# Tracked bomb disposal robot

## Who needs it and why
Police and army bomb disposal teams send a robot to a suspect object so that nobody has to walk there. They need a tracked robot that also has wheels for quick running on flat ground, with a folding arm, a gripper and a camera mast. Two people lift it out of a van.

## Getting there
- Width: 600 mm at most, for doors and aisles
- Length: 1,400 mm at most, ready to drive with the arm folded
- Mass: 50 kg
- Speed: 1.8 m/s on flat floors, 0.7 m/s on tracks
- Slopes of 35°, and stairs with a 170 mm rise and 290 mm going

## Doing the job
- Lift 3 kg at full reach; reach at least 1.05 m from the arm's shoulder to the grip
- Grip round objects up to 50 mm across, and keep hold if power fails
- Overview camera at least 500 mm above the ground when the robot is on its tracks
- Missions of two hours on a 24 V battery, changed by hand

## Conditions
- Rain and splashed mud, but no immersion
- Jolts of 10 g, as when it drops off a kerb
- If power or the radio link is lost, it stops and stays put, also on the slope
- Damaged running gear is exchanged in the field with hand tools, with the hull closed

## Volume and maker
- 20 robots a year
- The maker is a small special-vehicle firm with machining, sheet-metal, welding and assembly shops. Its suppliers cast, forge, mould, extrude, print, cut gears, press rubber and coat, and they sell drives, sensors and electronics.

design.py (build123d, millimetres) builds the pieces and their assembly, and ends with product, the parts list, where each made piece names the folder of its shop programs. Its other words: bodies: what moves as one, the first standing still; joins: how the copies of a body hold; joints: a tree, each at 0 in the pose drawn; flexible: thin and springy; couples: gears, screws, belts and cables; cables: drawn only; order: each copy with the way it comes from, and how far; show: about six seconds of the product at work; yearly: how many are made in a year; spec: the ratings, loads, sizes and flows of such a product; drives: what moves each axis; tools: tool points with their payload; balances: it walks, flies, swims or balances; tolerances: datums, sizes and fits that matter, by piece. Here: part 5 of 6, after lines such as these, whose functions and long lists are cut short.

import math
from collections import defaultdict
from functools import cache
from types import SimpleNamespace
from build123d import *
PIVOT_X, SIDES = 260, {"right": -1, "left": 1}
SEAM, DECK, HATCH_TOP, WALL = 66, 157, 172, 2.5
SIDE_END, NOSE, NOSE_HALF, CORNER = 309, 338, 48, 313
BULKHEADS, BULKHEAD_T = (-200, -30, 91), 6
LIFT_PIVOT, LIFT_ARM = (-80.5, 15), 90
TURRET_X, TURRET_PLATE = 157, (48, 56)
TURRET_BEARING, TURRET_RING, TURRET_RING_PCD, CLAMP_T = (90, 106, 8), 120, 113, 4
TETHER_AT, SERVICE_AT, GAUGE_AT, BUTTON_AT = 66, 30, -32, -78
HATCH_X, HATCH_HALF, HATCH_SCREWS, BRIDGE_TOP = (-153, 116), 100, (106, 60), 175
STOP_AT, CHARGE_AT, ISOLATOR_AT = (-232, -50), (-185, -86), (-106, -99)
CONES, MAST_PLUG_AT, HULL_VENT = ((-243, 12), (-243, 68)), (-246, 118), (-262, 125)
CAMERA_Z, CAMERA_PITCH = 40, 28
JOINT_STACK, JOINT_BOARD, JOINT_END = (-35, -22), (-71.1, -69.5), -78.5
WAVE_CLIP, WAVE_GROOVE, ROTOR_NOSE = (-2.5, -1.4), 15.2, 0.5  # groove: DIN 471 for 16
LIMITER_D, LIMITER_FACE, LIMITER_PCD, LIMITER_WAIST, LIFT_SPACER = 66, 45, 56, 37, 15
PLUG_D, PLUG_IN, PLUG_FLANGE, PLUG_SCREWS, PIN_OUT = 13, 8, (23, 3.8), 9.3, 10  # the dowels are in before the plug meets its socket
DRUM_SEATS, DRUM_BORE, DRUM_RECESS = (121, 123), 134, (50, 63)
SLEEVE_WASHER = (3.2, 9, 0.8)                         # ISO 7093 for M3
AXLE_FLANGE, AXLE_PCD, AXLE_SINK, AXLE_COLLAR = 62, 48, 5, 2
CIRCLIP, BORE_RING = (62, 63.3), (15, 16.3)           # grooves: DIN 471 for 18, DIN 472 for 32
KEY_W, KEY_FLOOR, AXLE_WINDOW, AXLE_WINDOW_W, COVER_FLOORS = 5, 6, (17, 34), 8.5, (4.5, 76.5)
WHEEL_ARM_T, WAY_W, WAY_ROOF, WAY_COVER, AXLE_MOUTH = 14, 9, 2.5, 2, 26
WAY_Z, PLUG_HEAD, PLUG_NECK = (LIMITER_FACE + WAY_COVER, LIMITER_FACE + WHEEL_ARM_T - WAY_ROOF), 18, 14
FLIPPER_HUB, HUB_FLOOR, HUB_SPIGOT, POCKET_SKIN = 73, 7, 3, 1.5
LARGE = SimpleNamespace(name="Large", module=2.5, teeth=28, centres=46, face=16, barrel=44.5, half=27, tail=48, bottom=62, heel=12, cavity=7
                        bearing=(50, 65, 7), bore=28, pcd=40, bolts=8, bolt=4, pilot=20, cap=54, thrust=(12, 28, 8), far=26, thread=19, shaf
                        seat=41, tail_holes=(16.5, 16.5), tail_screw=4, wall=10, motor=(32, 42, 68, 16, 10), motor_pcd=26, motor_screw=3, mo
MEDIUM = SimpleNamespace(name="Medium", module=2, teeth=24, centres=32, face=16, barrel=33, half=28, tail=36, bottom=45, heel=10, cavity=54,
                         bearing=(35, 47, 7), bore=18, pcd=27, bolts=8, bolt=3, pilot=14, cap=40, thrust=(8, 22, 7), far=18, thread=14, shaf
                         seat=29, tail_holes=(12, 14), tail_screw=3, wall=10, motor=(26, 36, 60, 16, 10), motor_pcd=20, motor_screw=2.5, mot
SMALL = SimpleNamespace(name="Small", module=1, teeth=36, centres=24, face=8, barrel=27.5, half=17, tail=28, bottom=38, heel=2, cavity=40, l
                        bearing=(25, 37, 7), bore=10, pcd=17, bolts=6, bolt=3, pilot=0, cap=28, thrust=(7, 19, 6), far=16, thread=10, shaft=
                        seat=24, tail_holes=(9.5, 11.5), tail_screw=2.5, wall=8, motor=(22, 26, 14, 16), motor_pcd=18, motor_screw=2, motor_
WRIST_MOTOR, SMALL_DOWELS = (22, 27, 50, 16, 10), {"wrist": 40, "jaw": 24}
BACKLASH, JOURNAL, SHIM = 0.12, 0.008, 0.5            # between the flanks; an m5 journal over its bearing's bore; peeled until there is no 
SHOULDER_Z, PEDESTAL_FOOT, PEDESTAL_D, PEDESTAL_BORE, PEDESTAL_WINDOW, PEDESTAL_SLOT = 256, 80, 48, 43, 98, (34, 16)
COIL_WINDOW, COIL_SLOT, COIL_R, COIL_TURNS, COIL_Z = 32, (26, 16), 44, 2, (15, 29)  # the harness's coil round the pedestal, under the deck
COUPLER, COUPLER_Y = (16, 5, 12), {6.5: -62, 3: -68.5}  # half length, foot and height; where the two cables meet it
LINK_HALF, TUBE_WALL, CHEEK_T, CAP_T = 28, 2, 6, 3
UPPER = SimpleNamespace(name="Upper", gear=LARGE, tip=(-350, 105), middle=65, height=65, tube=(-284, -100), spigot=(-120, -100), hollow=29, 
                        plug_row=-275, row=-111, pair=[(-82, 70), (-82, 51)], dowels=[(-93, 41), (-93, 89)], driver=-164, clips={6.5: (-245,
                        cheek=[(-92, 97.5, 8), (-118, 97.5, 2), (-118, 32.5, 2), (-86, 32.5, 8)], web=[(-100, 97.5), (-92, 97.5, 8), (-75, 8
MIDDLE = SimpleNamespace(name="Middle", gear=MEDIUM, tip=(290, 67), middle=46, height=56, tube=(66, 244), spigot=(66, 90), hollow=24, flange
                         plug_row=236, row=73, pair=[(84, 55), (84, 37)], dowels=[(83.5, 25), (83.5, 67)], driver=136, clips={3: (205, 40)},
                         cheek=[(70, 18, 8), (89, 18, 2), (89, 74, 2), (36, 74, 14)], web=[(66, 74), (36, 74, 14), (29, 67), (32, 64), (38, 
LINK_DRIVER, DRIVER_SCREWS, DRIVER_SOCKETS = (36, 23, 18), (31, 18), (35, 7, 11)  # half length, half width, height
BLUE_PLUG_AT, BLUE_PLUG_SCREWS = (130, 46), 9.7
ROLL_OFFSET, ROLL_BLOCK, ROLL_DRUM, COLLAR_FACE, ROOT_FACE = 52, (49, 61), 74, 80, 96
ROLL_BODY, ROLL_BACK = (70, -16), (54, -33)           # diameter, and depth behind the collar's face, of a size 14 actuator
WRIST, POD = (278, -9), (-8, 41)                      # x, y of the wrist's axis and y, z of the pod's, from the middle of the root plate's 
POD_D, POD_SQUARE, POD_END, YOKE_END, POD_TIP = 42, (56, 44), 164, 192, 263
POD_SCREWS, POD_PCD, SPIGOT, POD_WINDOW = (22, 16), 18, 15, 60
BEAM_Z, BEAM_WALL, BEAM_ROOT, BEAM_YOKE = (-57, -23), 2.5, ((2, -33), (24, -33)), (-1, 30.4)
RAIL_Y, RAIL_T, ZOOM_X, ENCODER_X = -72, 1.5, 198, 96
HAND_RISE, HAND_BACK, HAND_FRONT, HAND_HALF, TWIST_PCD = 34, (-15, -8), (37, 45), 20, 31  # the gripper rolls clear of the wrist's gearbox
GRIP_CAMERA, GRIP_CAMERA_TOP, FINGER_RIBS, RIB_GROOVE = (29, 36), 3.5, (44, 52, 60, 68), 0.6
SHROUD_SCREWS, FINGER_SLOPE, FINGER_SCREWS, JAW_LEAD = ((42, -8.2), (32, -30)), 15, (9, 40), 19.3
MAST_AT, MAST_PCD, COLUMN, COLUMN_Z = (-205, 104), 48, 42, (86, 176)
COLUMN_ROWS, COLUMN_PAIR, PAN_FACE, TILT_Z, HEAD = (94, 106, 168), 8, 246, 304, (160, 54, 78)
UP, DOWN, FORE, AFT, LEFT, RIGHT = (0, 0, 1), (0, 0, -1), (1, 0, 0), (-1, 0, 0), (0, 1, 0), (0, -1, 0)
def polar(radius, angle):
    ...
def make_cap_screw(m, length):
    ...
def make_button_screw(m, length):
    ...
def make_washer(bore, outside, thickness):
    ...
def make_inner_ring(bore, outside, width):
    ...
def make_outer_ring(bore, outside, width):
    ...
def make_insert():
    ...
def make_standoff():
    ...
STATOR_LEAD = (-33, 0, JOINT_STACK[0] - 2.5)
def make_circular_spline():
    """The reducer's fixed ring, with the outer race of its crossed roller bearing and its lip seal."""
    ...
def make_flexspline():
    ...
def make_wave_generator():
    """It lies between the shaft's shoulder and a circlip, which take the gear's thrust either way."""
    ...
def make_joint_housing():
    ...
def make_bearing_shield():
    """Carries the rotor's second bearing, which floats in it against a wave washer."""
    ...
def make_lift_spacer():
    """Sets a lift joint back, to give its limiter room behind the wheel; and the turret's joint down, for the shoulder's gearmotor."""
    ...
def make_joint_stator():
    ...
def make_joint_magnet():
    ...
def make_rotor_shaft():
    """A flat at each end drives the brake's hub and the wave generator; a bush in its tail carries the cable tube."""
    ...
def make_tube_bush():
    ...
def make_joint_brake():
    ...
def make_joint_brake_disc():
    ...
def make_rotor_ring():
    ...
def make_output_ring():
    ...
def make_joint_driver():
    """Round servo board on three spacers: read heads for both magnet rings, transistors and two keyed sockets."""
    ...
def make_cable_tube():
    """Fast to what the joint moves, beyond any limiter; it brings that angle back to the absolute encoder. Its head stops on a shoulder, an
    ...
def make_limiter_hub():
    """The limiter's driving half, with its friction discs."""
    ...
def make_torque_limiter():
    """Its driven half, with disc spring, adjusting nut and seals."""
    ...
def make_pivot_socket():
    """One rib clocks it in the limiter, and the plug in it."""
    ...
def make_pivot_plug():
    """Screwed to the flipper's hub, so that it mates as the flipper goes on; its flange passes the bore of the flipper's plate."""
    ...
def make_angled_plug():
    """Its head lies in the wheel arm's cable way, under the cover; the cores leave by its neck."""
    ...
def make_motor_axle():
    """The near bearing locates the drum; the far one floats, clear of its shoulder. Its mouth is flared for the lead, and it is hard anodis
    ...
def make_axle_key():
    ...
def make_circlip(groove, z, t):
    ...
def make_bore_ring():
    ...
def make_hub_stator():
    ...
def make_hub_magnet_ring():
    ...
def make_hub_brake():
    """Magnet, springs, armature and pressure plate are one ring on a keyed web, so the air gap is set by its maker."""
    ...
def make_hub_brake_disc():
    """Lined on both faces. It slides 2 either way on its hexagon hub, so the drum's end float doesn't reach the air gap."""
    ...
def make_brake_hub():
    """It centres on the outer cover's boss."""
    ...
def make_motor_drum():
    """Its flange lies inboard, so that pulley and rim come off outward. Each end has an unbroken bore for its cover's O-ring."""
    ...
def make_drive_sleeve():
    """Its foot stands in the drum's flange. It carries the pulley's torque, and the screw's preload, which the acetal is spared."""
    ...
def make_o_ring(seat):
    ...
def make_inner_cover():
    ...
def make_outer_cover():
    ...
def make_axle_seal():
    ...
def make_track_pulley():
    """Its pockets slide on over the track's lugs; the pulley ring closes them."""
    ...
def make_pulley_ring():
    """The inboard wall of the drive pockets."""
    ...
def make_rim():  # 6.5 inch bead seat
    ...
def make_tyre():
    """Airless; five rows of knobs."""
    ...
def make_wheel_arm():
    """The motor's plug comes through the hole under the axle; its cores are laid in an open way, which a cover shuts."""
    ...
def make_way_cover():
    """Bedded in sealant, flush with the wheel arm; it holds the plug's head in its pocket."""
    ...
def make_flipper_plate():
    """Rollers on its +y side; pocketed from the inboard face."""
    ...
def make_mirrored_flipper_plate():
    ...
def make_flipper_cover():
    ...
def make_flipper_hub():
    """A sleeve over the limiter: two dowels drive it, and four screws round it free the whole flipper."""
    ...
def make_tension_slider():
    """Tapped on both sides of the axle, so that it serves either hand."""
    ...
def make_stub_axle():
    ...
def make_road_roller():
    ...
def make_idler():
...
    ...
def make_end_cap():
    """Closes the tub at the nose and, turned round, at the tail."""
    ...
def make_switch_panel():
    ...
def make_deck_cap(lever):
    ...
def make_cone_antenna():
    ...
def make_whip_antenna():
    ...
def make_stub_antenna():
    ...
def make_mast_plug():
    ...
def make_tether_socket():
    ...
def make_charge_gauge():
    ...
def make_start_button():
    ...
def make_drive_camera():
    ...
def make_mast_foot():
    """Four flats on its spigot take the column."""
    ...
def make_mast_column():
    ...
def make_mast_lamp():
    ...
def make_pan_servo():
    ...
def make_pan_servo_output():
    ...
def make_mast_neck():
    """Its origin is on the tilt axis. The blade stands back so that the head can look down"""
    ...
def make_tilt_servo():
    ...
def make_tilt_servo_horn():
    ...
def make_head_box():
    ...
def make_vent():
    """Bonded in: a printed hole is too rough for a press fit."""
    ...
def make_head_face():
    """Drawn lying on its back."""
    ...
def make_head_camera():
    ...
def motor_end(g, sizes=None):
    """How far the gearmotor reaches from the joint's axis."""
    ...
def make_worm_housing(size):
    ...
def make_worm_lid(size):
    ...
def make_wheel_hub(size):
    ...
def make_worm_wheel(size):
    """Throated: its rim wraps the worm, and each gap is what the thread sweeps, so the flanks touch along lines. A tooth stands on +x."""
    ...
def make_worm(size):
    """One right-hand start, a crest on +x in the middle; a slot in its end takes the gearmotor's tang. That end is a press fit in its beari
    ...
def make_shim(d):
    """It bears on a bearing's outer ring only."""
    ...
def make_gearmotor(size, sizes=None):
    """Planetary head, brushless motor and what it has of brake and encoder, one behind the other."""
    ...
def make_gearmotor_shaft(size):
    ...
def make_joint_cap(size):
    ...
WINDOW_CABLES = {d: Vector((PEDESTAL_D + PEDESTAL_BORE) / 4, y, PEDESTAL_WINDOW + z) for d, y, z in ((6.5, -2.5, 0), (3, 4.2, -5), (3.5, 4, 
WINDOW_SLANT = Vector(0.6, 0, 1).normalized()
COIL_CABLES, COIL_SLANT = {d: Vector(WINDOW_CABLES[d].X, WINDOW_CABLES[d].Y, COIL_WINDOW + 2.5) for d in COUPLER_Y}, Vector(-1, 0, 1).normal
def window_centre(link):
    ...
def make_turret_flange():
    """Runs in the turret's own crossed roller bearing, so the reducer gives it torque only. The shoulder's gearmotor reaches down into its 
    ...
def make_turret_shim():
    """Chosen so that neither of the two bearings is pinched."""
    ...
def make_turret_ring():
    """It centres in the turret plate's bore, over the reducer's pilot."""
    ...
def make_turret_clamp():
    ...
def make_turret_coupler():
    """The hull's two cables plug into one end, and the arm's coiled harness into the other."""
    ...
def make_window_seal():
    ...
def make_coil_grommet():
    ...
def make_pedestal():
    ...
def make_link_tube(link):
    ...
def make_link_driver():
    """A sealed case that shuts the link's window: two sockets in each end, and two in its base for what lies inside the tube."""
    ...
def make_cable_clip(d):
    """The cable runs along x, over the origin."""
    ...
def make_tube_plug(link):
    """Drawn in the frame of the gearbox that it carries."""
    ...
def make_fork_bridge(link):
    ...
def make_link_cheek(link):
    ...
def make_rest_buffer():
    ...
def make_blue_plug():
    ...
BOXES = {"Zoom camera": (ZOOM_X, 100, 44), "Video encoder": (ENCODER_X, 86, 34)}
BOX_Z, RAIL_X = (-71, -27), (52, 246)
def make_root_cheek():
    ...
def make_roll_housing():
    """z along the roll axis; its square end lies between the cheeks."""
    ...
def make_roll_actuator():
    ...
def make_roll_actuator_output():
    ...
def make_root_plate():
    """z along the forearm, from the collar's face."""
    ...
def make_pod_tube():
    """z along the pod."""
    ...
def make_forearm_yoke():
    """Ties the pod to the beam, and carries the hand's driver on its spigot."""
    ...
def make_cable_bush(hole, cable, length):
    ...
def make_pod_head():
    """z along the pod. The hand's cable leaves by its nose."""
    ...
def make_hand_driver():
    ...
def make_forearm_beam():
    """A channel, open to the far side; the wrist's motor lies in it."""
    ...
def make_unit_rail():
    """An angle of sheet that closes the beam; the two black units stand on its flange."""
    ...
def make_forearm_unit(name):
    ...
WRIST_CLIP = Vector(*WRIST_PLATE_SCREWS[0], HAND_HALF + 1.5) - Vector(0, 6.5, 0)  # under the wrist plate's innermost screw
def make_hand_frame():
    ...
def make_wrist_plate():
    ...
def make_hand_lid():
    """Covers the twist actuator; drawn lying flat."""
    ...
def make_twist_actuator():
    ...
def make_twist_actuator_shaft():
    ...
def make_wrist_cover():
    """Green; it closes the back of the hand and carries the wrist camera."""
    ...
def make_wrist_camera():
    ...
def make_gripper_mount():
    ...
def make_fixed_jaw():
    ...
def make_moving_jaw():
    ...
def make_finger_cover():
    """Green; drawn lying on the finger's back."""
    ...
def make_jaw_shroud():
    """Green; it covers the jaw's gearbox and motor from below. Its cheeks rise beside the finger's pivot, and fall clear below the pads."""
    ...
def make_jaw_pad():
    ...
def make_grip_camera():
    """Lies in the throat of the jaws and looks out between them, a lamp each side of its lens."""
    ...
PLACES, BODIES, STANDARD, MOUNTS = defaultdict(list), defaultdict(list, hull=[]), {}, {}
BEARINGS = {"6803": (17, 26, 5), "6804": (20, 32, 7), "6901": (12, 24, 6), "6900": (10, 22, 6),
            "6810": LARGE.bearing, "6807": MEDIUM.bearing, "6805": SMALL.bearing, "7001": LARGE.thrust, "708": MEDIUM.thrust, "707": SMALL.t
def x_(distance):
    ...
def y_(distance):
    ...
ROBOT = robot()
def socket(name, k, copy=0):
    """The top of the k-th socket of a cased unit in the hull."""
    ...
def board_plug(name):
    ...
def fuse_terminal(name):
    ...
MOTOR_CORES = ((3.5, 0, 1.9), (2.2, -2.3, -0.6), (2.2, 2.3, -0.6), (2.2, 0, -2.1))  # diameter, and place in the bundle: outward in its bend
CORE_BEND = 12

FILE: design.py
def wiring(robot):
    h, cables = robot.hull, []

    def cable(d, *through, finish="black rubber"):
        cables.append({"d": d, "finish": finish, "through": list(through)})

    def rise(name, k, copy=0):
        return h(socket(name, k, copy), UP)

    def drop(name, k, copy=0):
        return h(socket(name, k, copy), DOWN)

    def joint_socket(name, k, way):
        return MOUNTS[name]((*polar(22, (180, 300)[k]), JOINT_BOARD[0] - 6), way)

    def from_fuse(name, way=UP):
        """A thick lead has an angled plug or lug, which points along its way."""
        return h(fuse_terminal(name), way)

    def to_fuse(name, way=DOWN):
        return h(fuse_terminal(name), way)

    def to_pivot(name):
        return [MOUNTS[name]((0, 0, JOINT_END - 2), UP), robot.outputs[name]((0, 0, LIMITER_FACE - PLUG_IN - 1), UP)]

    def bend(bench, centre_z, angles, out, across):
        """A core's way round a bend whose centre lies on the -x side of the axle."""
        places = [(polar(CORE_BEND + out, angle), polar(1, angle + 90)) for angle in angles]
        return [bench((x - CORE_BEND, across, centre_z + z), (a, 0, c)) for (x, z), (a, c) in places]

    def into_motor(hub, out, across):
        return [*bend(hub, AXLE_WINDOW[0], (0, 45, 90), out, across), hub((-26, across, AXLE_WINDOW[0] + CORE_BEND + out), AFT)]

    def beside_pack(y, z):
        """Under the deck's rim, so that the pack lifts out past the cables."""
        return [h((-24, y, z), FORE), h((88, y, z), FORE)]

    def to_computer(k):
        return [h((socket("Computer", k).X + 4, 78, 52), DOWN), drop("Computer", k)]

    # Supply
    pack = Vector(sum(BULKHEADS[1:]) / 2 - 42, -43, SEAM + 12)
    switch = Vector(*ISOLATOR_AT, BRIDGE_TOP - 32)
    cable(9, h(pack + y_(-7), UP), h((-38, -62, 122), (-1, -0.4, 0.2)), h((-78, -84, 128), (-1, -0.7, 0.1)), h(switch + x_(8), (-0.5, -0.4, 1)), finish="red rubber")
    cable(9, h(switch + x_(-8), DOWN), h((-138, -86, 120), (-1, 0.6, 0)), h((-170, -56, 134), (-0.7, 1, 0.2)), drop("Contactor", 0), finish="red rubber")
    cable(9, h(socket("Contactor", 2), (0.4, 1, 0.7)), h((-146, -2, 116), (0.4, 1, -0.3)), to_fuse("plus", (0.2, 0.4, -1)), finish="red rubber")
    cable(9, h(pack + y_(7), UP), h((-44, -33, 128), (-1, 0.1, 0.3)), h((-107, -28, 135), (-1, 0, -0.3)), to_fuse("minus"))
    cable(6, h((*CHARGE_AT, DECK - 32), DOWN), h((-160, -108, 100), (1, -0.5, 0)), h((-110, -118, 100), FORE), h((-40, -82, 100), (1, 0.8, 0)), h(pack + Vector(0, -22, -2), DOWN))
    cable(7, h(switch + y_(9), DOWN), h((-116, -84, 114), (-0.7, 0.4, -1)), to_fuse("logic", (-1, 0.6, -0.8)), finish="red rubber")
    cable(4, from_fuse("board"), h((-115, 33, 116), (-1, 0.7, 0)), h(board_plug("supply"), DOWN))
    cable(4, h(board_plug("panel"), UP), h((-225, 40, 100), (-1, -0.8, 0)), h((-268, -14, 108), (-0.5, -1, 0)), h(PANEL.from_local_coords((GAUGE_AT, 0, -10.5)), PANEL.z_dir))
    # Stop circuit
    cable(4, h((*STOP_AT, DECK - 32), DOWN), h((-228, -34, 50), DOWN), drop("Safety relay", 0))
    cable(4, rise("Safety relay", 1), h((-220, -18, 96), UP), h((-194, -24, 132), FORE), drop("Contactor", 1))
    cable(4, h(PANEL.from_local_coords((BUTTON_AT, 0, -16.5)), -PANEL.z_dir), h((-244, -24, 70), (0.4, 0.6, -1)), drop("Safety relay", 2))
    cable(3, rise("Safety relay", 3), h((-200, 16, 4), FORE), h((-184, 10, 66), UP), h((-160, 4, 142), (1, -0.1, 0.3)), h((-116, -16, 138), (1, -0.4, -0.4)), to_fuse("enable"))
    cable(2.5, h((*CONES[0], DECK - 16), DOWN), drop("Safety relay", 4))
    cable(4, h(board_plug("safety"), UP), h((-200, 36, 100), AFT), h((-222, 28, 50), DOWN), drop("Safety relay", 5))
    # The hub brakes' feed, through the safety relay's contacts
    cable(4, from_fuse("brakes"), h((-114, 2, 116), (-1, 0.5, 0.1)), h((-151, 5, 104), (-1, 0.1, 0.1)), h((-175, 20, 66), (0.2, -0.1, -1)), h((-204, 27, 14), (-1, -0.6, 0.1)), drop("Safety relay", 6))
    cable(4, rise("Safety relay", 7), h((-200, 14, -11), (1, -0.3, 0)), h((-160, -12, -11), (1, -0.4, 0)), drop("Hub driver", 6, 1))
    cable(4, rise("Safety relay", 8), h((-200, 24, -12), (1, -0.3, 0)), h((-156, 25, -10), (1, 0.1, -0.4)), drop("Hub driver", 0, 0))
    cable(4, rise("Safety relay", 9), h((-200, 40, -12), FORE), h((-124, 6, -24), (1, -0.5, -0.1)), h((-58, -22, -32), (1, -0.6, 0)), h((-40, -62, -26), (0.2, -1, 0.1)), h((-22, -88, -22), (1, -0.2, 0)),
          h((82, -87, -11), (1, 0.5, 0.2)), drop("Hub driver", 6, 2))
    # Logic
    cable(3, h(board_plug("radio"), UP), h((-82, 84, 112), FORE), drop("Radio", 5))
    cable(3, h(board_plug("controller"), UP), h((-96, 20, 108), (0.4, -1, 0)), drop("Balance controller", 0))
    cable(4, h(board_plug("computer"), UP), h((-80, 92, 122), (1, 0.4, 0)), *beside_pack(104, 104), *to_computer(2))
    # Drive bus with CAN
    cable(9, from_fuse("right hubs", (-1, -0.6, 0.5)), h((-180, -70, 93), (-1, -0.5, -0.9)), h((-156, -68, -2), (1, 0.4, -0.7)), drop("Hub driver", 3, 1))
    cable(9, from_fuse("left hubs", (-1, 0.4, 0.5)), h((-162, 7, 95), (-1, 0.3, -0.5)), h((-178, 12, 74), (-0.3, 0.2, -1)), h((-152, 38, 6), (0.5, 1, -0.4)), drop("Hub driver", 3, 0))
    cable(9, from_fuse("front hubs"), h((-118, -107, 130), (1, -0.6, 0.5)), *beside_pack(-106, 114), h((136, -92, 56), (0, 0.2, -1)), drop("Hub driver", 5, 2))
    cable(7, from_fuse("lifts", (1, 0.1, 0.3)), h((-56, -47, 77), (0.5, 0.5, -1)), h((-82, -8, 29), (-1, -0.2, -0.7)), joint_socket("right lift", 0, UP))
    cable(7, joint_socket("right lift", 1, DOWN), joint_socket("left lift", 1, UP))
    cable(7, from_fuse("rear swings"), h((-123, -45, 128), (-1, -0.2, 0.4)), h((-166, -49, 129), (-1, -0.5, -0.4)), h((-183, -64, 77), (0, -0.1, -1)), h((-180, -50, 4), (-0.8, 1, -0.8)), h((-234, -28, -18), (-1, -0.5, -0.1)), joint_socket("rear right swing", 1, UP))
    cable(7, joint_socket("rear left swing", 0, DOWN), joint_socket("rear right swing", 0, UP))
    cable(7, from_fuse("front swings"), h((-83, -92, 122), (1, -0.5, 0.5)), *beside_pack(-96, 120), h((190, -84, 96), (1, 0.4, -0.4)), h((226, -39, 59), (0, 1, -0.6)), h((233, -26, 17), (0.3, -0.5, -1)),
          joint_socket("front right swing", 0, UP))
    cable(7, joint_socket("front right swing", 1, DOWN), joint_socket("front left swing", 1, UP))
    cable(5, from_fuse("turret"), h((-81, -73, 118), (1, -0.3, 0.3)), *beside_pack(-92, 110), h((126, -92, 96), (1, 0.1, -0.7)), h((152, -82, 52), DOWN), h((166, -58, -8), (0.3, 0.2, -1)),
          MOUNTS["turret"]((*polar(26, 300), JOINT_BOARD[0] - 3), (*polar(1, 120), 0)))
    cable(3, rise("Balance controller", 1), h((-60, 30, 128), (0.2, 1, 0)), *beside_pack(92, 112), *to_computer(1))
    cable(3, rise("Computer", 7), h((198, 44, -4), RIGHT), h((198, -44, -8), RIGHT), drop("Hub driver", 0, 2))
    for name, mount in MOUNTS.items():  # stator and brake of each strain-wave joint
        cable(3, mount((-29, 0, STATOR_LEAD[2]), AFT), mount((-41, 0, STATOR_LEAD[2] - 9), DOWN), mount((-41, 0, JOINT_BOARD[0] + 8), DOWN), mount((-31, 0, JOINT_BOARD[0] - 1), FORE))
    # Hub motors: through each hollow joint to the socket in its limiter, and from the plug there through the axle
    for side, s in SIDES.items():
        rear, arm, way = 0 if s > 0 else 1, robot.outputs[f"{side} lift"], (WAY_Z[0] + LIMITER_FACE + WHEEL_ARM_T - AXLE_SINK) / 2 + 0.5
        cable(7.5, rise("Hub driver", 3 - 2 * s, rear), h((-172, s * 34, -4), AFT), h((-232, s * 22, 0), AFT), *to_pivot(f"rear {side} swing"))
        cable(7.5, rise("Hub driver", 3 - s, rear), h((-130, s * 28, 6), (0.6, -s, 0.6)), h((-104, s * 14, 15), FORE), h((-87, s * 21, 15), (1, s, 0)), *to_pivot(f"{side} lift"))
        for d, out, across in MOTOR_CORES:
            cable(d, arm((PLUG_NECK, across, way - out), FORE), *bend(arm.at(Pos(LIFT_ARM, 0)), way + CORE_BEND, (-90, -45, 0), out, across), *into_motor(robot.hubs[side], out, across))
            for end in ("rear", "front"):
                back = LIMITER_FACE + HUB_FLOOR + HUB_SPIGOT + PLUG_FLANGE[1]
                cable(d, robot.outputs[f"{end} {side} swing"]((out, across, back), UP), *into_motor(robot.hubs[f"{end} {side}"], out, across))
    cable(7.5, rise("Hub driver", 1, 2), h((184, -51, -5), (0, 1, 0.3)), h((226, -3, -24), (1, 0, 0.1)), *to_pivot("front right swing"))
    cable(7.5, rise("Hub driver", 2, 2), h((178, -49, 0), (0.3, 1, 0.4)), h((205, -3, -20), (1, 0.5, -0.7)), h((242, 18, -15), (1, 0.5, 0.8)), *to_pivot("front left swing"))
    # Cameras, antennas, tether
    cable(3, h((NOSE - 26, 0, CAMERA_Z), AFT), h((240, 40, 62), (-1, 0.7, 0.3)), h((206, 76, 74), AFT), *to_computer(6))
    cable(3, h((26 - NOSE, 0, CAMERA_Z), FORE), h((-226, 8, 76), (1, 0.3, 0.8)), h((-150, 50, 134), (1, 0.5, 0)), *beside_pack(100, 112), *to_computer(3))
    cable(3, h((MAST_PLUG_AT[0] - 2, MAST_PLUG_AT[1], DECK - 12), DOWN), h((-246, 98, 108), (0.3, -1, -0.3)), h((-226, 80, 104), FORE), h((-160, 84, 112), FORE), *beside_pack(108, 112), *to_computer(5))
    cable(4, h(PANEL.from_local_coords((TETHER_AT, 0, -18.5)), -PANEL.z_dir), h((-240, 42, 112), FORE), h((-110, 46, 126), FORE), drop("Radio", 1))
    cable(4, rise("Radio", 4), h((-44, 84, 106), (0.6, 1, 0)), *beside_pack(96, 104), *to_computer(4))
    cable(4, h(PANEL.from_local_coords((SERVICE_AT, 0, -18.5)), -PANEL.z_dir), h((-240, 30, 108), FORE), h((-100, 38, 132), FORE), drop("Radio", 0))
    cable(2.5, h((*CONES[1], DECK - 16), DOWN), h((-215, 60, 128), (1, -0.3, 0)), h((-84, 6, 116), (1, -0.6, -0.2)), drop("Balance controller", 2))
    for (x, y), k in zip(STUDS, (7, 2, 6, 3)):
        across = [h((-46, -70, 140), LEFT), h((-50, 24, 134), LEFT)] * (y < 0)
        cable(2.5, h((x, y, DECK - 12), DOWN), h((x - 26, y * 0.9, 132), AFT), h((-20, y * 0.86, 134), AFT), *across, drop("Radio", k))
    # Mast
    mast = h.at(Pos(*MAST_AT, DECK))
    cable(4, h(board_plug("mast"), UP), h((-214, 86, 98), AFT), h((-242, 98, 102), (-0.5, 1, 0.5)), h((MAST_PLUG_AT[0] + 2, MAST_PLUG_AT[1], DECK - 12), UP))
    cable(3, from_fuse("mast"), h((-114, 22, 118), (-1, 1, 0.3)), h((-160, 46, 120), (-1, 0.4, -0.1)), h((-226, 62, 106), (-1, 0.4, 0)), h((-250, 100, 116), (0, 1, 0.8)), h((MAST_PLUG_AT[0], MAST_PLUG_AT[1] - 3, DECK - 12), UP))
    cable(5, h((*MAST_PLUG_AT, DECK + 48), UP), mast((-36, 8, 110), UP), mast((-37, 2, 172), UP), mast((-19, 0, COLUMN_Z[1] + 14), FORE))
    cable(2.5, mast((19, 0, COLUMN_Z[1] + 14), FORE), mast((34, 0, 160), DOWN), mast((32, 0, 113), DOWN))
    cable(3, mast((0, 0, COLUMN_Z[1] + 4), UP), robot.neck((0, 0, PAN_FACE - TILT_Z + 8), UP), robot.head((-2, 4, -30), UP), robot.head((10, 14, -22), (1, 0.3, 0.2)), robot.head((25, 14, -10), (1, 0, 0.8)))
    cable(2.5, robot.head((22, -6, 30), FORE), robot.head((34, -6, 32), FORE), robot.head((50, -6, 28), (1, 0, -0.8)))
    # Arm: the trunk winds twice round the pedestal, rises inside it and runs on outside, from driver to driver; it passes each pitch joint near its axis
    foot, upper, middle, root, arm, hand, jaw = robot.foot, robot.upper, robot.middle, robot.root, robot.forearm, robot.hand, robot.gripper
    deck, roll_back, back = h.at(Pos(TURRET_X, 0, PEDESTAL_FOOT)), COLLAR_FACE + ROLL_BACK[1], POD_END - SPIGOT - 60

    def coupler(d, end):
        return deck((end * COUPLER[0], COUPLER_Y[d], CLAMP_T + COUPLER[2] / 2 + 1), FORE)

    def turret_coil(d):
        """Both cables are set to this coil. Over the turret's 340 degrees it opens and closes between 36 and 56 in radius, so they bend and don't twist."""
        (low, high), (x, y, z), outside, steps = COIL_Z, COIL_CABLES[d], 5 * (d < 6.5), 8 * COIL_TURNS
        turns = [(foot if k > steps / 2 else deck)((*polar(COIL_R + outside, 45 * k), low + (high - low) * k / steps), (*polar(1, 45 * k + 90), 0.025)) for k in range(steps - 2)]
        radius = (y + COIL_R + 1 + outside) / 2
        hook = [foot(Vector(x + 14, y - radius, high) + Vector(polar(radius, angle)), (*polar(1, angle + 90), 0)) for angle in range(-90, 91, 45)]
        return [coupler(d, 1), *turns, foot((8, y - 2 * radius, high), FORE), *hook, foot(COIL_CABLES[d], COIL_SLANT), foot((x - 6, y, z + 14), UP)]

    def up_the_pedestal(d, rank):
        """Beside the gearmotor, out of the window and round the shoulder; rank keeps the three apart."""
        window = WINDOW_CABLES[d]
        return [foot((16.7, window.Y * 1.05, window.Z - 24), UP), foot(window, WINDOW_SLANT), foot((36 + 5 * rank, 12, 116), (0.4, 1, 0.4)),
                foot((38 + 5 * rank, 44, 136), (-0.1, 0.5, 1)), foot((30 + 5 * rank, 52, 172), (-0.2, 0, 1)), upper((-40, 58 + 5 * rank, -50), (-1, 0.3, 0))]

    def clip(link, k, d, way):
        return [link((k.clips[d][0] + s * way * 5, k.clips[d][1], -LINK_HALF - d / 2 - 1), (way, 0, 0)) for s in (-1, 1)]

    def outer_socket(link, k, end, row, way):
        (x, y), (a, b, z) = window_centre(k), DRIVER_SOCKETS
        return link((x + end * a, y + row * b, -LINK_HALF - z), way)

    def inner_socket(link, k, end, way, shift=0):
        x, y = window_centre(k)
        return link((x + end * 12 + shift, y + 8, 4 - LINK_HALF), way)

    def through_roll(y, z):
        return [root((roll_back, y - ROLL_OFFSET, z), FORE), arm((3, y, z), FORE)]

    cable(6.5, from_fuse("arm"), h((-82, -100, 119), (1, -0.1, 0.4)), *beside_pack(-100, 101), h((115, -81, 96), (0.3, 1, -0.3)), coupler(6.5, -1))
    cable(6.5, *turret_coil(6.5), *up_the_pedestal(6.5, 0), outer_socket(upper, UPPER, 1, -1, AFT))
    cable(3.5, foot((9, 6, SHOULDER_Z - PEDESTAL_FOOT - motor_end(LARGE) + 5), (0.5, 0.4, 1)), foot((13, 10, 12), UP), foot((13, 10, 56), UP), *up_the_pedestal(3.5, 1),
          outer_socket(upper, UPPER, 1, 1, AFT))
    cable(3.5, inner_socket(upper, UPPER, 1, UP), upper((UPPER.driver + 20, 78, 0), (0.8, 0.1, 1)), upper((UPPER.driver + 35, 67, 11), (0.1, -1, 0.1)), upper((UPPER.driver + 21, 54, 8), (-1, -0.1, -0.1)),
          upper((UPPER.tip[0] + motor_end(LARGE), 54, 6), AFT))
    cable(6.5, outer_socket(upper, UPPER, -1, 1, AFT), *clip(upper, UPPER, 6.5, -1), upper((-320, 76, -54), AFT),
          upper((-366, 106, -58), LEFT), middle((24, 48, -54), (1, 0.2, 0)), outer_socket(middle, MIDDLE, -1, 1, FORE))
    for d, shift in ((2.6, -3), (3, 0), (2.6, 3)):  # the blue plug's two power cores, and its four signal cores
        x, y = BLUE_PLUG_AT
        cable(d, middle((x + shift, y + 3, LINK_HALF - 9), DOWN), middle((x + shift + 8, y + 10, -2), (0.5, 0.2, -1)), inner_socket(middle, MIDDLE, 1, DOWN, shift))
    cable(3, inner_socket(middle, MIDDLE, -1, UP), middle((106, 52, 0), (-0.6, -0.8, 0.4)), middle((104, 36, 2), (0.5, -1, 0)), middle((MIDDLE.tip[0] - motor_end(MEDIUM), 30, 2), FORE))
    cable(6.5, middle((*BLUE_PLUG_AT, LINK_HALF + 44), UP), middle((152, 38, 90), (1, -0.45, 0)), middle((236, 0, 74), (1, -0.1, -0.2)), middle((284, 52, 64), (0.25, 1, -0.1)),
          root((2, -44, 54), (0.3, -1, -0.5)), root((8, -64, 24), (0.3, 0, -1)), root((28, -ROLL_OFFSET - 4, 4), (1, 0.3, -0.3)), *through_roll(0, 2.4), arm((POD_WINDOW - 22, -6, 8), (1, 0, 0.3)),
          arm((POD_WINDOW, POD[0], POD[1] - 19), (0.8, 0, 1)), arm((back, POD[0], POD[1] - 4), FORE))
    cable(3, arm((back, POD[0] + 8, POD[1]), AFT), arm((POD_WINDOW + 2, POD[0] + 4, POD[1] - 20), (-0.3, 0, -1)), arm((34, 3, -2), AFT), arm((2, 3, -2.5), AFT), root((roll_back, 3 - ROLL_OFFSET, -2.5), AFT),
          root((roll_back - 7, 9 - ROLL_OFFSET, -6), (0, 1, -0.6)), root((roll_back, 14 - ROLL_OFFSET, -10), FORE))
    cable(3, arm((back, POD[0] + 6, POD[1] + 7), AFT), arm((POD_WINDOW + 4, POD[0] + 3, POD[1] - 20), DOWN), arm((88, 10, -4), (1, 0.3, -0.6)), arm((POD_WINDOW + 45, 14, BEAM_Z[1]), (0.4, 0, -1)),
          arm((WRIST[0] - motor_end(SMALL, WRIST_MOTOR), WRIST[1] + SMALL.centres, -40), FORE))
    # The twist actuator's lead loops from the pod's nose to a clip by the wrist's axis. From there it lies flat on the hand, which swings it under the pod
    cable(3, arm((POD_END - SPIGOT, *POD), FORE), arm((POD_TIP + 14, *POD), FORE), arm((POD_TIP + 40, POD[0] + 8.5, POD[1] + 3), (1, 0.9, 0)), hand((32, -26.5, 40.5), (1, 0.3, -0.4)),
          hand((40, -14, 31), (-0.2, 1, -0.6)), *[hand(WRIST_CLIP + Vector(s * 4, 0, 2.5), AFT) for s in (1, -1)], hand((HAND_BACK[0], -16, HAND_HALF + 2.5), (-0.6, -1, -0.1)),
          hand((HAND_BACK[0] - 6, 6 - HAND_RISE, 20.5), (-0.25, -1, -0.3)), hand((HAND_BACK[0] - 7.5, -1 - HAND_RISE, 13), (-0.15, -0.25, -1)), hand((HAND_BACK[0] - 8.5, -1.5 - HAND_RISE, 6), DOWN),
          hand((HAND_BACK[0], -HAND_RISE, -4), (1, 0.1, -0.1)))
    # The video encoder takes the arm's three cameras; its Ethernet cable runs beside the trunk to the computer, past all drivers.
    middle_y, tail, plugs = RAIL_Y - BOXES["Video encoder"][2] / 2, ENCODER_X - BOXES["Video encoder"][1] / 2 - 20, sum(BOX_Z) / 2 + 10
    cable(3, rise("Computer", 0), h((116, 44, -3), (0, -1, -0.1)), h((116, -40, -4), RIGHT), h((122, -70, 52), UP), coupler(3, -1))
    cable(3, *turret_coil(3), *up_the_pedestal(3, -1), upper((-150, 38, -42), AFT), *clip(upper, UPPER, 3, -1),
          upper((-324, 66, -60), (-1, 0.3, 0)), upper((-372, 106, -64), LEFT), middle((24, 42, -60), (1, 0.1, 0)), middle((150, 32, -52), FORE), *clip(middle, MIDDLE, 3, 1), middle((284, 52, -60), (0.6, 1, 0)),
          root((2, -44, -54), (0.3, -1, 0.5)), root((8, -64, -24), (0.3, 0, 1)), root((28, -ROLL_OFFSET - 6, -5), (1, 0.3, 0.3)), *through_roll(-3, -2.5),
          arm((20, -30, -8), (0, -1, -0.2)), arm((12, -72, -28), (0, -1, -0.4)), arm((tail, middle_y + 8, plugs), FORE))
    cable(3.5, arm((back, POD[0] - 8, POD[1]), AFT), arm((POD_WINDOW, POD[0] - 4, POD[1] - 20), (-0.3, -0.3, -1)), arm((56, -60, -4), (0.2, -1, -0.2)), arm((66, middle_y + 4, BOX_Z[1]), DOWN))
    cable(3, arm((tail, middle_y - 8, plugs), AFT), arm((20, -114, -30), (0.3, -1, 0)), arm((70, -122, -30), FORE), arm((128, -112, -30), (1, 0.2, 0)), arm((ZOOM_X - 50, -110, plugs + 2), FORE))
    cable(2.5, hand((HAND_BACK[0] - 25, -HAND_RISE - 2, 0), AFT), arm((268, -100, -10), (-0.6, -1, 0)), arm((200, -124, -26), AFT), arm((120, middle_y - 8, BOX_Z[1] + 12), AFT), arm((100, middle_y - 6, BOX_Z[1]), DOWN))

    def coil(shift):
        """The leads of jaw and grip camera hang in a loose coil, which gives the wrist and the gripper their slack."""
        turns = [math.radians(90 * n - 180) for n in range(1, 10)]
        return [arm((205 + (30 + shift) * math.cos(a), 92 + (34 + shift) * math.sin(a), 5 * k - 21), (-30 * math.sin(a), 34 * math.cos(a), 3)) for k, a in enumerate(turns)]

    cable(3, arm((back, POD[0], POD[1] + 9), AFT), arm((POD_WINDOW - 2, POD[0] + 2, POD[1] - 20), DOWN), arm((84, 34, 0), (1, 0.5, 0)), arm((150, 46, -4), (1, 0.2, 0)), *coil(0),
          jaw((-38, -62, JAW_LEAD), (0.1, 1, 0)), jaw((-16, -26, JAW_LEAD), (1, 0.2, 0)), jaw((SMALL.tail, -SMALL.centres, JAW_LEAD), FORE), jaw((42, -SMALL.centres, JAW_LEAD), FORE), jaw((62, -SMALL.centres, 11), (0.8, 0, -1)))
    cable(2, arm((86, middle_y + 6, BOX_Z[1]), UP), arm((96, -50, -12), LEFT), arm((120, 30, -12), (0.7, 1, 0)), arm((156, 46, -10), (1, 0.2, 0)), *coil(3),
          jaw((-42, -60, JAW_LEAD), (0.1, 1, 0)), jaw((-16, -21, JAW_LEAD), (1, 0.2, 0)), jaw((16, -14, JAW_LEAD), (1, 0.8, 0)), jaw((26, -1, JAW_LEAD), (1, 0.5, 0)), jaw((sum(GRIP_CAMERA) / 2, 0.5, 15), DOWN))
    return cables

if __name__ == "__main__":
    assembly = Compound(children=[
        *[at * make_floor() for at in PLACES["Floor"]],  # Floor
        *[at * make_skid_gasket() for at in PLACES["Skid gasket"]],  # Skid gasket
        *[at * make_unit("Hub driver") for at in PLACES["Hub driver"]],  # Hub driver
        *[at * make_unit("Computer") for at in PLACES["Computer"]],  # Computer
        *[at * make_bulkhead() for at in PLACES["Bulkhead"]],  # Bulkhead
        *[at * make_right_side_plate() for at in PLACES["Right side plate"]],  # Right side plate
        *[at * make_joint_housing() for at in PLACES["Joint housing"]],  # Joint housing
        *[at * make_joint_stator() for at in PLACES["Joint stator"]],  # Joint stator
        *[at * make_rotor_shaft() for at in PLACES["Rotor shaft"]],  # Rotor shaft
        *[at * make_tube_bush() for at in PLACES["Tube bush"]],  # Tube bush
        *[at * make_joint_magnet() for at in PLACES["Joint magnet"]],  # Joint magnet
        *[at * make_joint_brake() for at in PLACES["Joint brake"]],  # Joint brake
        *[at * make_joint_brake_disc() for at in PLACES["Joint brake disc"]],  # Joint brake disc
        *[at * make_rotor_ring() for at in PLACES["Rotor ring"]],  # Rotor ring
        *[at * make_joint_driver() for at in PLACES["Joint driver"]],  # Joint driver
        *[at * make_circular_spline() for at in PLACES["Circular spline"]],  # Circular spline
        *[at * make_flexspline() for at in PLACES["Flexspline"]],  # Flexspline
        *[at * make_wave_generator() for at in PLACES["Wave generator"]],  # Wave generator
        *[at * make_cable_tube() for at in PLACES["Cable tube"]],  # Cable tube
        *[at * make_output_ring() for at in PLACES["Output ring"]],  # Output ring
        *[at * make_turret_plate() for at in PLACES["Turret plate"]],  # Turret plate
        *[at * make_left_side_plate() for at in PLACES["Left side plate"]],  # Left side plate
        *[at * make_battery() for at in PLACES["Battery"]],  # Battery
        *[at * make_battery_strap() for at in PLACES["Battery strap"]],  # Battery strap
        *[at * make_shelf() for at in PLACES["Shelf"]],  # Shelf
        *[at * make_standoff() for at in PLACES["Standoff"]],  # Standoff
        *[at * make_power_board() for at in PLACES["Power board"]],  # Power board
        *[at * make_unit("Contactor") for at in PLACES["Contactor"]],  # Contactor
        *[at * make_fuse_block() for at in PLACES["Fuse block"]],  # Fuse block
        *[at * make_unit("Radio") for at in PLACES["Radio"]],  # Radio
        *[at * make_unit("Balance controller") for at in PLACES["Balance controller"]],  # Balance controller
        *[at * make_end_cap() for at in PLACES["End cap"]],  # End cap
        *[at * make_drive_camera() for at in PLACES["Drive camera"]],  # Drive camera
        *[at * make_turret_flange() for at in PLACES["Turret flange"]],  # Turret flange
        *[at * make_worm_housing("Large") for at in PLACES["Large worm housing"]],  # Large worm housing
        *[at * make_wheel_hub("Large") for at in PLACES["Large wheel hub"]],  # Large wheel hub
        *[at * make_worm_wheel("Large") for at in PLACES["Large worm wheel"]],  # Large worm wheel
        *[at * make_worm_lid("Large") for at in PLACES["Large worm lid"]],  # Large worm lid
        *[at * make_worm("Large") for at in PLACES["Large worm"]],  # Large worm
        *[at * make_pedestal() for at in PLACES["Pedestal"]],  # Pedestal
        *[at * make_gearmotor("Large") for at in PLACES["Shoulder gearmotor"]],  # Shoulder gearmotor
        *[at * make_gearmotor_shaft("Large") for at in PLACES["Shoulder gearmotor shaft"]],  # Shoulder gearmotor shaft
        *[at * make_shim(LARGE.thrust[1]) for at in PLACES["Large shim"]],  # Large shim
        *[at * make_middle_shell() for at in PLACES["Middle shell"]],  # Middle shell
        *[at * make_insert() for at in PLACES["Insert"]],  # Insert
        *[at * make_whip_antenna() for at in PLACES["Whip antenna"]],  # Whip antenna
        *[at * make_stub_antenna() for at in PLACES["Stub antenna"]],  # Stub antenna
        *[at * make_nose_shell() for at in PLACES["Nose shell"]],  # Nose shell
        *[at * make_rear_shell() for at in PLACES["Rear shell"]],  # Rear shell
        *[at * make_deck_cap(False) for at in PLACES["Stop button"]],  # Stop button
        *[at * make_deck_cap(False) for at in PLACES["Charging socket"]],  # Charging socket
        *[at * make_cone_antenna() for at in PLACES["Data antenna"]],  # Data antenna
        *[at * make_cone_antenna() for at in PLACES["Satellite antenna"]],  # Satellite antenna
        *[at * make_deck_cap(True) for at in PLACES["Main switch"]],  # Main switch
        *[at * make_mast_plug() for at in PLACES["Mast plug"]],  # Mast plug
        *[at * make_switch_panel() for at in PLACES["Switch panel"]],  # Switch panel
        *[at * make_tether_socket() for at in PLACES["Tether socket"]],  # Tether socket
        *[at * make_charge_gauge() for at in PLACES["Charge gauge"]],  # Charge gauge
        *[at * make_start_button() for at in PLACES["Start button"]],  # Start button
        *[at * make_mast_foot() for at in PLACES["Mast foot"]],  # Mast foot
        *[at * make_mast_column() for at in PLACES["Mast column"]],  # Mast column
        *[at * make_pan_servo() for at in PLACES["Pan servo"]],  # Pan servo
        *[at * make_pan_servo_output() for at in PLACES["Pan servo output"]],  # Pan servo output
        *[at * make_mast_lamp() for at in PLACES["Mast lamp"]],  # Mast lamp
        *[at * make_mast_neck() for at in PLACES["Mast neck"]],  # Mast neck
        *[at * make_cable_bush(8, 4, 6) for at in PLACES["Grommet"]],  # Grommet
        *[at * make_tilt_servo_horn() for at in PLACES["Tilt servo horn"]],  # Tilt servo horn
        *[at * make_tilt_servo() for at in PLACES["Tilt servo"]],  # Tilt servo
        *[at * make_head_box() for at in PLACES["Head box"]],  # Head box
        *[at * make_head_camera() for at in PLACES["Head camera"]],  # Head camera
        *[at * make_head_face() for at in PLACES["Head face"]],  # Head face
        *[at * make_hatch() for at in PLACES["Hatch"]],  # Hatch
        *[at * make_torque_limiter() for at in PLACES["Torque limiter"]],  # Torque limiter
        *[at * make_flipper_plate() for at in PLACES["Flipper plate"]],  # Flipper plate

        *[at * make_tension_slider() for at in PLACES["Tension slider"]],  # Tension slider
        *[at * make_stub_axle() for at in PLACES["Stub axle"]],  # Stub axle
        *[at * make_road_roller() for at in PLACES["Road roller"]],  # Road roller
        *[at * make_roller_cap() for at in PLACES["Roller cap"]],  # Roller cap
        *[at * make_idler() for at in PLACES["Idler"]],  # Idler
        *[at * make_idler_cap() for at in PLACES["Idler cap"]],  # Idler cap
        *[at * make_flipper_cover() for at in PLACES["Flipper cover"]],  # Flipper cover
        *[at * make_motor_axle() for at in PLACES["Motor axle"]],  # Motor axle
        *[at * make_motor_drum() for at in PLACES["Motor drum"]],  # Motor drum
        *[at * make_hub_magnet_ring() for at in PLACES["Hub magnet ring"]],  # Hub magnet ring
        *[at * make_track_pulley() for at in PLACES["Track pulley"]],  # Track pulley
        *[at * make_drive_sleeve() for at in PLACES["Drive sleeve"]],  # Drive sleeve
        *[at * make_inner_cover() for at in PLACES["Inner cover"]],  # Inner cover
        *[at * make_axle_seal() for at in PLACES["Axle seal"]],  # Axle seal
        *[at * make_axle_key() for at in PLACES["Axle key"]],  # Axle key
        *[at * make_hub_stator() for at in PLACES["Hub stator"]],  # Hub stator
        *[at * make_hub_brake() for at in PLACES["Hub brake"]],  # Hub brake
        *[at * make_hub_brake_disc() for at in PLACES["Hub brake disc"]],  # Hub brake disc
        *[at * make_brake_hub() for at in PLACES["Brake hub"]],  # Brake hub
        *[at * make_o_ring(DRUM_SEATS[0]) for at in PLACES["Inner O-ring"]],  # Inner O-ring
        *[at * make_o_ring(DRUM_SEATS[1]) for at in PLACES["Outer O-ring"]],  # Outer O-ring
        *[at * make_circlip(17, CIRCLIP[0], 1.2) for at in PLACES["Circlip"]],  # Circlip
        *[at * make_circlip(WAVE_GROOVE, WAVE_CLIP[0], 1) for at in PLACES["Rotor circlip"]],  # Rotor circlip
        *[at * make_outer_cover() for at in PLACES["Outer cover"]],  # Outer cover
        *[at * make_track_cord() for at in PLACES["Track cord"]],  # Track cord
        *[at * make_track() for at in PLACES["Track"]],  # Track
        *[at * make_mirrored_flipper_plate() for at in PLACES["Mirrored flipper plate"]],  # Mirrored flipper plate
        *[at * make_wheel_arm() for at in PLACES["Wheel arm"]],  # Wheel arm
        *[at * make_rim() for at in PLACES["Rim"]],  # Rim
        *[at * make_tyre() for at in PLACES["Tyre"]],  # Tyre
        *[at * make_link_tube("Upper") for at in PLACES["Upper tube"]],  # Upper tube
        *[at * make_link_driver() for at in PLACES["Link driver"]],  # Link driver
        *[at * make_fork_bridge("Upper") for at in PLACES["Upper bridge"]],  # Upper bridge
        *[at * make_tube_plug("Upper") for at in PLACES["Upper plug"]],  # Upper plug
        *[at * make_gearmotor("Large") for at in PLACES["Elbow gearmotor"]],  # Elbow gearmotor
        *[at * make_gearmotor_shaft("Large") for at in PLACES["Elbow gearmotor shaft"]],  # Elbow gearmotor shaft
        *[at * make_rest_buffer() for at in PLACES["Rest buffer"]],  # Rest buffer
        *[at * make_link_cheek("Upper") for at in PLACES["Upper cheek"]],  # Upper cheek
        *[at * make_joint_cap("Large") for at in PLACES["Large joint cap"]],  # Large joint cap
        *[at * make_link_tube("Middle") for at in PLACES["Middle tube"]],  # Middle tube
        *[at * make_blue_plug() for at in PLACES["Blue plug"]],  # Blue plug
        *[at * make_fork_bridge("Middle") for at in PLACES["Middle bridge"]],  # Middle bridge
        *[at * make_worm_housing("Medium") for at in PLACES["Medium worm housing"]],  # Medium worm housing
        *[at * make_wheel_hub("Medium") for at in PLACES["Medium wheel hub"]],  # Medium wheel hub
        *[at * make_worm_wheel("Medium") for at in PLACES["Medium worm wheel"]],  # Medium worm wheel
        *[at * make_worm_lid("Medium") for at in PLACES["Medium worm lid"]],  # Medium worm lid
        *[at * make_worm("Medium") for at in PLACES["Medium worm"]],  # Medium worm
        *[at * make_tube_plug("Middle") for at in PLACES["Middle plug"]],  # Middle plug
        *[at * make_gearmotor("Medium") for at in PLACES["Third pitch gearmotor"]],  # Third pitch gearmotor
        *[at * make_gearmotor_shaft("Medium") for at in PLACES["Third pitch gearmotor shaft"]],  # Third pitch gearmotor shaft
        *[at * make_shim(MEDIUM.thrust[1]) for at in PLACES["Medium shim"]],  # Medium shim
        *[at * make_link_cheek("Middle") for at in PLACES["Middle cheek"]],  # Middle cheek
        *[at * make_roll_housing() for at in PLACES["Roll housing"]],  # Roll housing
        *[at * make_roll_actuator() for at in PLACES["Roll actuator"]],  # Roll actuator
        *[at * make_roll_actuator_output() for at in PLACES["Roll actuator output"]],  # Roll actuator output
        *[at * make_root_plate() for at in PLACES["Root plate"]],  # Root plate
        *[at * make_cable_bush(16, 12, 6) for at in PLACES["Root grommet"]],  # Root grommet
        *[at * make_pod_tube() for at in PLACES["Pod tube"]],  # Pod tube
        *[at * make_worm_housing("Small") for at in PLACES["Small worm housing"]],  # Small worm housing
        *[at * make_wheel_hub("Small") for at in PLACES["Small wheel hub"]],  # Small wheel hub
        *[at * make_worm_wheel("Small") for at in PLACES["Small worm wheel"]],  # Small worm wheel
        *[at * make_worm_lid("Small") for at in PLACES["Small worm lid"]],  # Small worm lid
        *[at * make_worm("Small") for at in PLACES["Small worm"]],  # Small worm
        *[at * make_forearm_beam() for at in PLACES["Forearm beam"]],  # Forearm beam
        *[at * make_gearmotor("Small", WRIST_MOTOR) for at in PLACES["Wrist gearmotor"]],  # Wrist gearmotor
        *[at * make_gearmotor_shaft("Small") for at in PLACES["Wrist gearmotor shaft"]],  # Wrist gearmotor shaft
        *[at * make_shim(SMALL.thrust[1]) for at in PLACES["Small shim"]],  # Small shim
        *[at * make_forearm_yoke() for at in PLACES["Forearm yoke"]],  # Forearm yoke
        *[at * make_hand_driver() for at in PLACES["Hand driver"]],  # Hand driver
        *[at * make_pod_head() for at in PLACES["Pod head"]],  # Pod head
        *[at * make_cable_bush(7, 3, 9) for at in PLACES["Cord grip"]],  # Cord grip
        *[at * make_hand_frame() for at in PLACES["Hand frame"]],  # Hand frame
        *[at * make_wrist_plate() for at in PLACES["Wrist plate"]],  # Wrist plate
        *[at * make_twist_actuator() for at in PLACES["Twist actuator"]],  # Twist actuator
        *[at * make_twist_actuator_shaft() for at in PLACES["Twist actuator shaft"]],  # Twist actuator shaft
        *[at * make_wrist_cover() for at in PLACES["Wrist cover"]],  # Wrist cover
        *[at * make_wrist_camera() for at in PLACES["Wrist camera"]],  # Wrist camera
        *[at * make_fixed_jaw() for at in PLACES["Fixed jaw"]],  # Fixed jaw
        *[at * make_jaw_pad() for at in PLACES["Jaw pad"]],  # Jaw pad
        *[at * make_cable_bush(4.2, 3, 8) for at in PLACES["Jaw grommet"]],  # Jaw grommet
        *[at * make_gearmotor("Small") for at in PLACES["Jaw gearmotor"]],  # Jaw gearmotor
        *[at * make_gearmotor_shaft("Small") for at in PLACES["Jaw gearmotor shaft"]],  # Jaw gearmotor shaft
        *[at * make_moving_jaw() for at in PLACES["Moving jaw"]],  # Moving jaw
        *[at * make_finger_cover() for at in PLACES["Finger cover"]],  # Finger cover
        *[at * make_jaw_shroud() for at in PLACES["Jaw shroud"]],  # Jaw shroud
        *[at * make_gripper_mount() for at in PLACES["Gripper mount"]],  # Gripper mount
        *[at * make_joint_cap("Small") for at in PLACES["Small joint cap"]],  # Small joint cap
        *[at * make_unit_rail() for at in PLACES["Unit rail"]],  # Unit rail
        *[at * make_forearm_unit("Zoom camera") for at in PLACES["Zoom camera"]],  # Zoom camera
        *[at * make_root_cheek() for at in PLACES["Root cheek"]],  # Root cheek
        *[at * make_joint_cap("Medium") for at in PLACES["Medium joint cap"]],  # Medium joint cap
        *[at * make_unit("Safety relay") for at in PLACES["Safety relay"]],  # Safety relay
        *[at * make_washer(22, 25.8, 1.2) for at in PLACES["Wave washer"]],  # Wave washer
        *[at * make_bearing_shield() for at in PLACES["Bearing shield"]],  # Bearing shield
        *[at * make_lift_spacer() for at in PLACES["Lift spacer"]],  # Lift spacer
        *[at * make_limiter_hub() for at in PLACES["Limiter hub"]],  # Limiter hub
        *[at * make_pivot_socket() for at in PLACES["Pivot socket"]],  # Pivot socket
        *[at * make_pivot_plug() for at in PLACES["Pivot plug"]],  # Pivot plug
        *[at * make_turret_rib() for at in PLACES["Turret rib"]],  # Turret rib
        *[at * make_turret_ring() for at in PLACES["Turret ring"]],  # Turret ring
        *[at * make_turret_shim() for at in PLACES["Turret shim"]],  # Turret shim
        *[at * make_turret_clamp() for at in PLACES["Turret clamp"]],  # Turret clamp
        *[at * make_window_seal() for at in PLACES["Window seal"]],  # Window seal
        *[at * make_coil_grommet() for at in PLACES["Coil grommet"]],  # Coil grommet
        *[at * make_turret_coupler() for at in PLACES["Turret coupler"]],  # Turret coupler
        *[at * make_turret_seal() for at in PLACES["Turret seal"]],  # Turret seal
        *[at * make_deck_gasket() for at in PLACES["Deck gasket"]],  # Deck gasket
        *[at * make_seam_gasket(0) for at in PLACES["Rear seam gasket"]],  # Rear seam gasket
        *[at * make_seam_gasket(1) for at in PLACES["Front seam gasket"]],  # Front seam gasket
        *[at * make_hatch_gasket() for at in PLACES["Hatch gasket"]],  # Hatch gasket
        *[at * make_panel_gasket() for at in PLACES["Panel gasket"]],  # Panel gasket
        *[at * make_tether_socket() for at in PLACES["Service socket"]],  # Service socket
        *[at * make_vent() for at in PLACES["Head vent"]],  # Head vent
        *[at * make_vent() for at in PLACES["Hull vent"]],  # Hull vent
        *[at * make_bore_ring() for at in PLACES["Bore ring"]],  # Bore ring
        *[at * make_washer(*SLEEVE_WASHER) for at in PLACES["Sleeve washer"]],  # Sleeve washer
        *[at * make_washer(18, 23, SHIM) for at in PLACES["Axle shim"]],  # Axle shim
        *[at * make_flipper_hub() for at in PLACES["Flipper hub"]],  # Flipper hub
        *[at * make_pulley_ring() for at in PLACES["Pulley ring"]],  # Pulley ring
        *[at * make_way_cover() for at in PLACES["Way cover"]],  # Way cover
        *[at * make_angled_plug() for at in PLACES["Angled plug"]],  # Angled plug
        *[at * make_cable_clip(6.5) for at in PLACES["Cable clip 6.5"]],  # Cable clip 6.5
        *[at * make_cable_clip(3) for at in PLACES["Cable clip 3"]],  # Cable clip 3
        *[at * make_hand_lid() for at in PLACES["Hand lid"]],  # Hand lid
        *[at * make_grip_camera() for at in PLACES["Grip camera"]],  # Grip camera
        *[at * make_forearm_unit("Video encoder") for at in PLACES["Video encoder"]],  # Video encoder
        *[at * make_shim(LARGE.bearing[1]) for at in PLACES["Large lid shim"]],  # Large lid shim
        *[at * make_shim(MEDIUM.bearing[1]) for at in PLACES["Medium lid shim"]],  # Medium lid shim
        *[at * make_shim(SMALL.bearing[1]) for at in PLACES["Small lid shim"]],  # Small lid shim
        *[at * make_inner_ring(*BEARINGS["6803"]) for at in PLACES["Bearing 6803 inner ring"]],  # Bearing 6803 inner ring
        *[at * make_inner_ring(*BEARINGS["6804"]) for at in PLACES["Bearing 6804 inner ring"]],  # Bearing 6804 inner ring
        *[at * make_inner_ring(*BEARINGS["6805"]) for at in PLACES["Bearing 6805 inner ring"]],  # Bearing 6805 inner ring
        *[at * make_inner_ring(*BEARINGS["6807"]) for at in PLACES["Bearing 6807 inner ring"]],  # Bearing 6807 inner ring
        *[at * make_inner_ring(*BEARINGS["6810"]) for at in PLACES["Bearing 6810 inner ring"]],  # Bearing 6810 inner ring
        *[at * make_inner_ring(*BEARINGS["6900"]) for at in PLACES["Bearing 6900 inner ring"]],  # Bearing 6900 inner ring
        *[at * make_inner_ring(*BEARINGS["6901"]) for at in PLACES["Bearing 6901 inner ring"]],  # Bearing 6901 inner ring
        *[at * make_inner_ring(*BEARINGS["7001"]) for at in PLACES["Bearing 7001 inner ring"]],  # Bearing 7001 inner ring
        *[at * make_inner_ring(*BEARINGS["707"]) for at in PLACES["Bearing 707 inner ring"]],  # Bearing 707 inner ring
        *[at * make_inner_ring(*BEARINGS["708"]) for at in PLACES["Bearing 708 inner ring"]],  # Bearing 708 inner ring
        *[at * make_inner_ring(*BEARINGS["RA9008"]) for at in PLACES["Bearing RA9008 inner ring"]],  # Bearing RA9008 inner ring
        *[at * make_outer_ring(*BEARINGS["6803"]) for at in PLACES["Bearing 6803 outer ring"]],  # Bearing 6803 outer ring
        *[at * make_outer_ring(*BEARINGS["6804"]) for at in PLACES["Bearing 6804 outer ring"]],  # Bearing 6804 outer ring
        *[at * make_outer_ring(*BEARINGS["6805"]) for at in PLACES["Bearing 6805 outer ring"]],  # Bearing 6805 outer ring
        *[at * make_outer_ring(*BEARINGS["6807"]) for at in PLACES["Bearing 6807 outer ring"]],  # Bearing 6807 outer ring
        *[at * make_outer_ring(*BEARINGS["6810"]) for at in PLACES["Bearing 6810 outer ring"]],  # Bearing 6810 outer ring
        *[at * make_outer_ring(*BEARINGS["6900"]) for at in PLACES["Bearing 6900 outer ring"]],  # Bearing 6900 outer ring
        *[at * make_outer_ring(*BEARINGS["6901"]) for at in PLACES["Bearing 6901 outer ring"]],  # Bearing 6901 outer ring
        *[at * make_outer_ring(*BEARINGS["7001"]) for at in PLACES["Bearing 7001 outer ring"]],  # Bearing 7001 outer ring
        *[at * make_outer_ring(*BEARINGS["707"]) for at in PLACES["Bearing 707 outer ring"]],  # Bearing 707 outer ring
        *[at * make_outer_ring(*BEARINGS["708"]) for at in PLACES["Bearing 708 outer ring"]],  # Bearing 708 outer ring
        *[at * make_outer_ring(*BEARINGS["RA9008"]) for at in PLACES["Bearing RA9008 outer ring"]],  # Bearing RA9008 outer ring
        *[at * make_button_screw(2.5, 6) for at in PLACES["Button screw M2.5x6"]],  # Button screw M2.5x6
        *[at * make_button_screw(2.5, 8) for at in PLACES["Button screw M2.5x8"]],  # Button screw M2.5x8
        *[at * make_button_screw(2.5, 12) for at in PLACES["Button screw M2.5x12"]],  # Button screw M2.5x12
        *[at * make_button_screw(2.5, 30) for at in PLACES["Button screw M2.5x30"]],  # Button screw M2.5x30
        *[at * make_button_screw(3, 6) for at in PLACES["Button screw M3x6"]],  # Button screw M3x6
        *[at * make_button_screw(3, 8) for at in PLACES["Button screw M3x8"]],  # Button screw M3x8
        *[at * make_button_screw(3, 10) for at in PLACES["Button screw M3x10"]],  # Button screw M3x10
        *[at * make_button_screw(3, 16) for at in PLACES["Button screw M3x16"]],  # Button screw M3x16
        *[at * make_button_screw(3, 35) for at in PLACES["Button screw M3x35"]],  # Button screw M3x35
        *[at * make_button_screw(4, 8) for at in PLACES["Button screw M4x8"]],  # Button screw M4x8
        *[at * make_button_screw(4, 12) for at in PLACES["Button screw M4x12"]],  # Button screw M4x12
        *[at * make_button_screw(4, 16) for at in PLACES["Button screw M4x16"]],  # Button screw M4x16
        *[at * make_button_screw(4, 20) for at in PLACES["Button screw M4x20"]],  # Button screw M4x20
        *[at * make_button_screw(4, 25) for at in PLACES["Button screw M4x25"]],  # Button screw M4x25
        *[at * make_button_screw(4, 30) for at in PLACES["Button screw M4x30"]],  # Button screw M4x30
        *[at * make_button_screw(4, 35) for at in PLACES["Button screw M4x35"]],  # Button screw M4x35
        *[at * make_button_screw(5, 12) for at in PLACES["Button screw M5x12"]],  # Button screw M5x12
        *[at * make_button_screw(5, 14) for at in PLACES["Button screw M5x14"]],  # Button screw M5x14
        *[at * make_cap_screw(3, 45) for at in PLACES["Cap screw M3x45"]],  # Cap screw M3x45
        *[at * make_cap_screw(2, 8) for at in PLACES["Cap screw M2x8"]],  # Cap screw M2x8
        *[at * make_cap_screw(2.5, 10) for at in PLACES["Cap screw M2.5x10"]],  # Cap screw M2.5x10
        *[at * make_cap_screw(2.5, 14) for at in PLACES["Cap screw M2.5x14"]],  # Cap screw M2.5x14
        *[at * make_cap_screw(3, 10) for at in PLACES["Cap screw M3x10"]],  # Cap screw M3x10
        *[at * make_cap_screw(3, 12) for at in PLACES["Cap screw M3x12"]],  # Cap screw M3x12
        *[at * make_cap_screw(3, 16) for at in PLACES["Cap screw M3x16"]],  # Cap screw M3x16
        *[at * make_cap_screw(3, 20) for at in PLACES["Cap screw M3x20"]],  # Cap screw M3x20
        *[at * make_cap_screw(3, 30) for at in PLACES["Cap screw M3x30"]],  # Cap screw M3x30
        *[at * make_cap_screw(3, 35) for at in PLACES["Cap screw M3x35"]],  # Cap screw M3x35
        *[at * make_cap_screw(3, 40) for at in PLACES["Cap screw M3x40"]],  # Cap screw M3x40
        *[at * make_cap_screw(4, 12) for at in PLACES["Cap screw M4x12"]],  # Cap screw M4x12
        *[at * make_cap_screw(4, 16) for at in PLACES["Cap screw M4x16"]],  # Cap screw M4x16
        *[at * make_cap_screw(4, 20) for at in PLACES["Cap screw M4x20"]],  # Cap screw M4x20
        *[at * make_cap_screw(4, 25) for at in PLACES["Cap screw M4x25"]],  # Cap screw M4x25
        *[at * make_cap_screw(4, 35) for at in PLACES["Cap screw M4x35"]],  # Cap screw M4x35
        *[at * make_cap_screw(5, 12) for at in PLACES["Cap screw M5x12"]],  # Cap screw M5x12
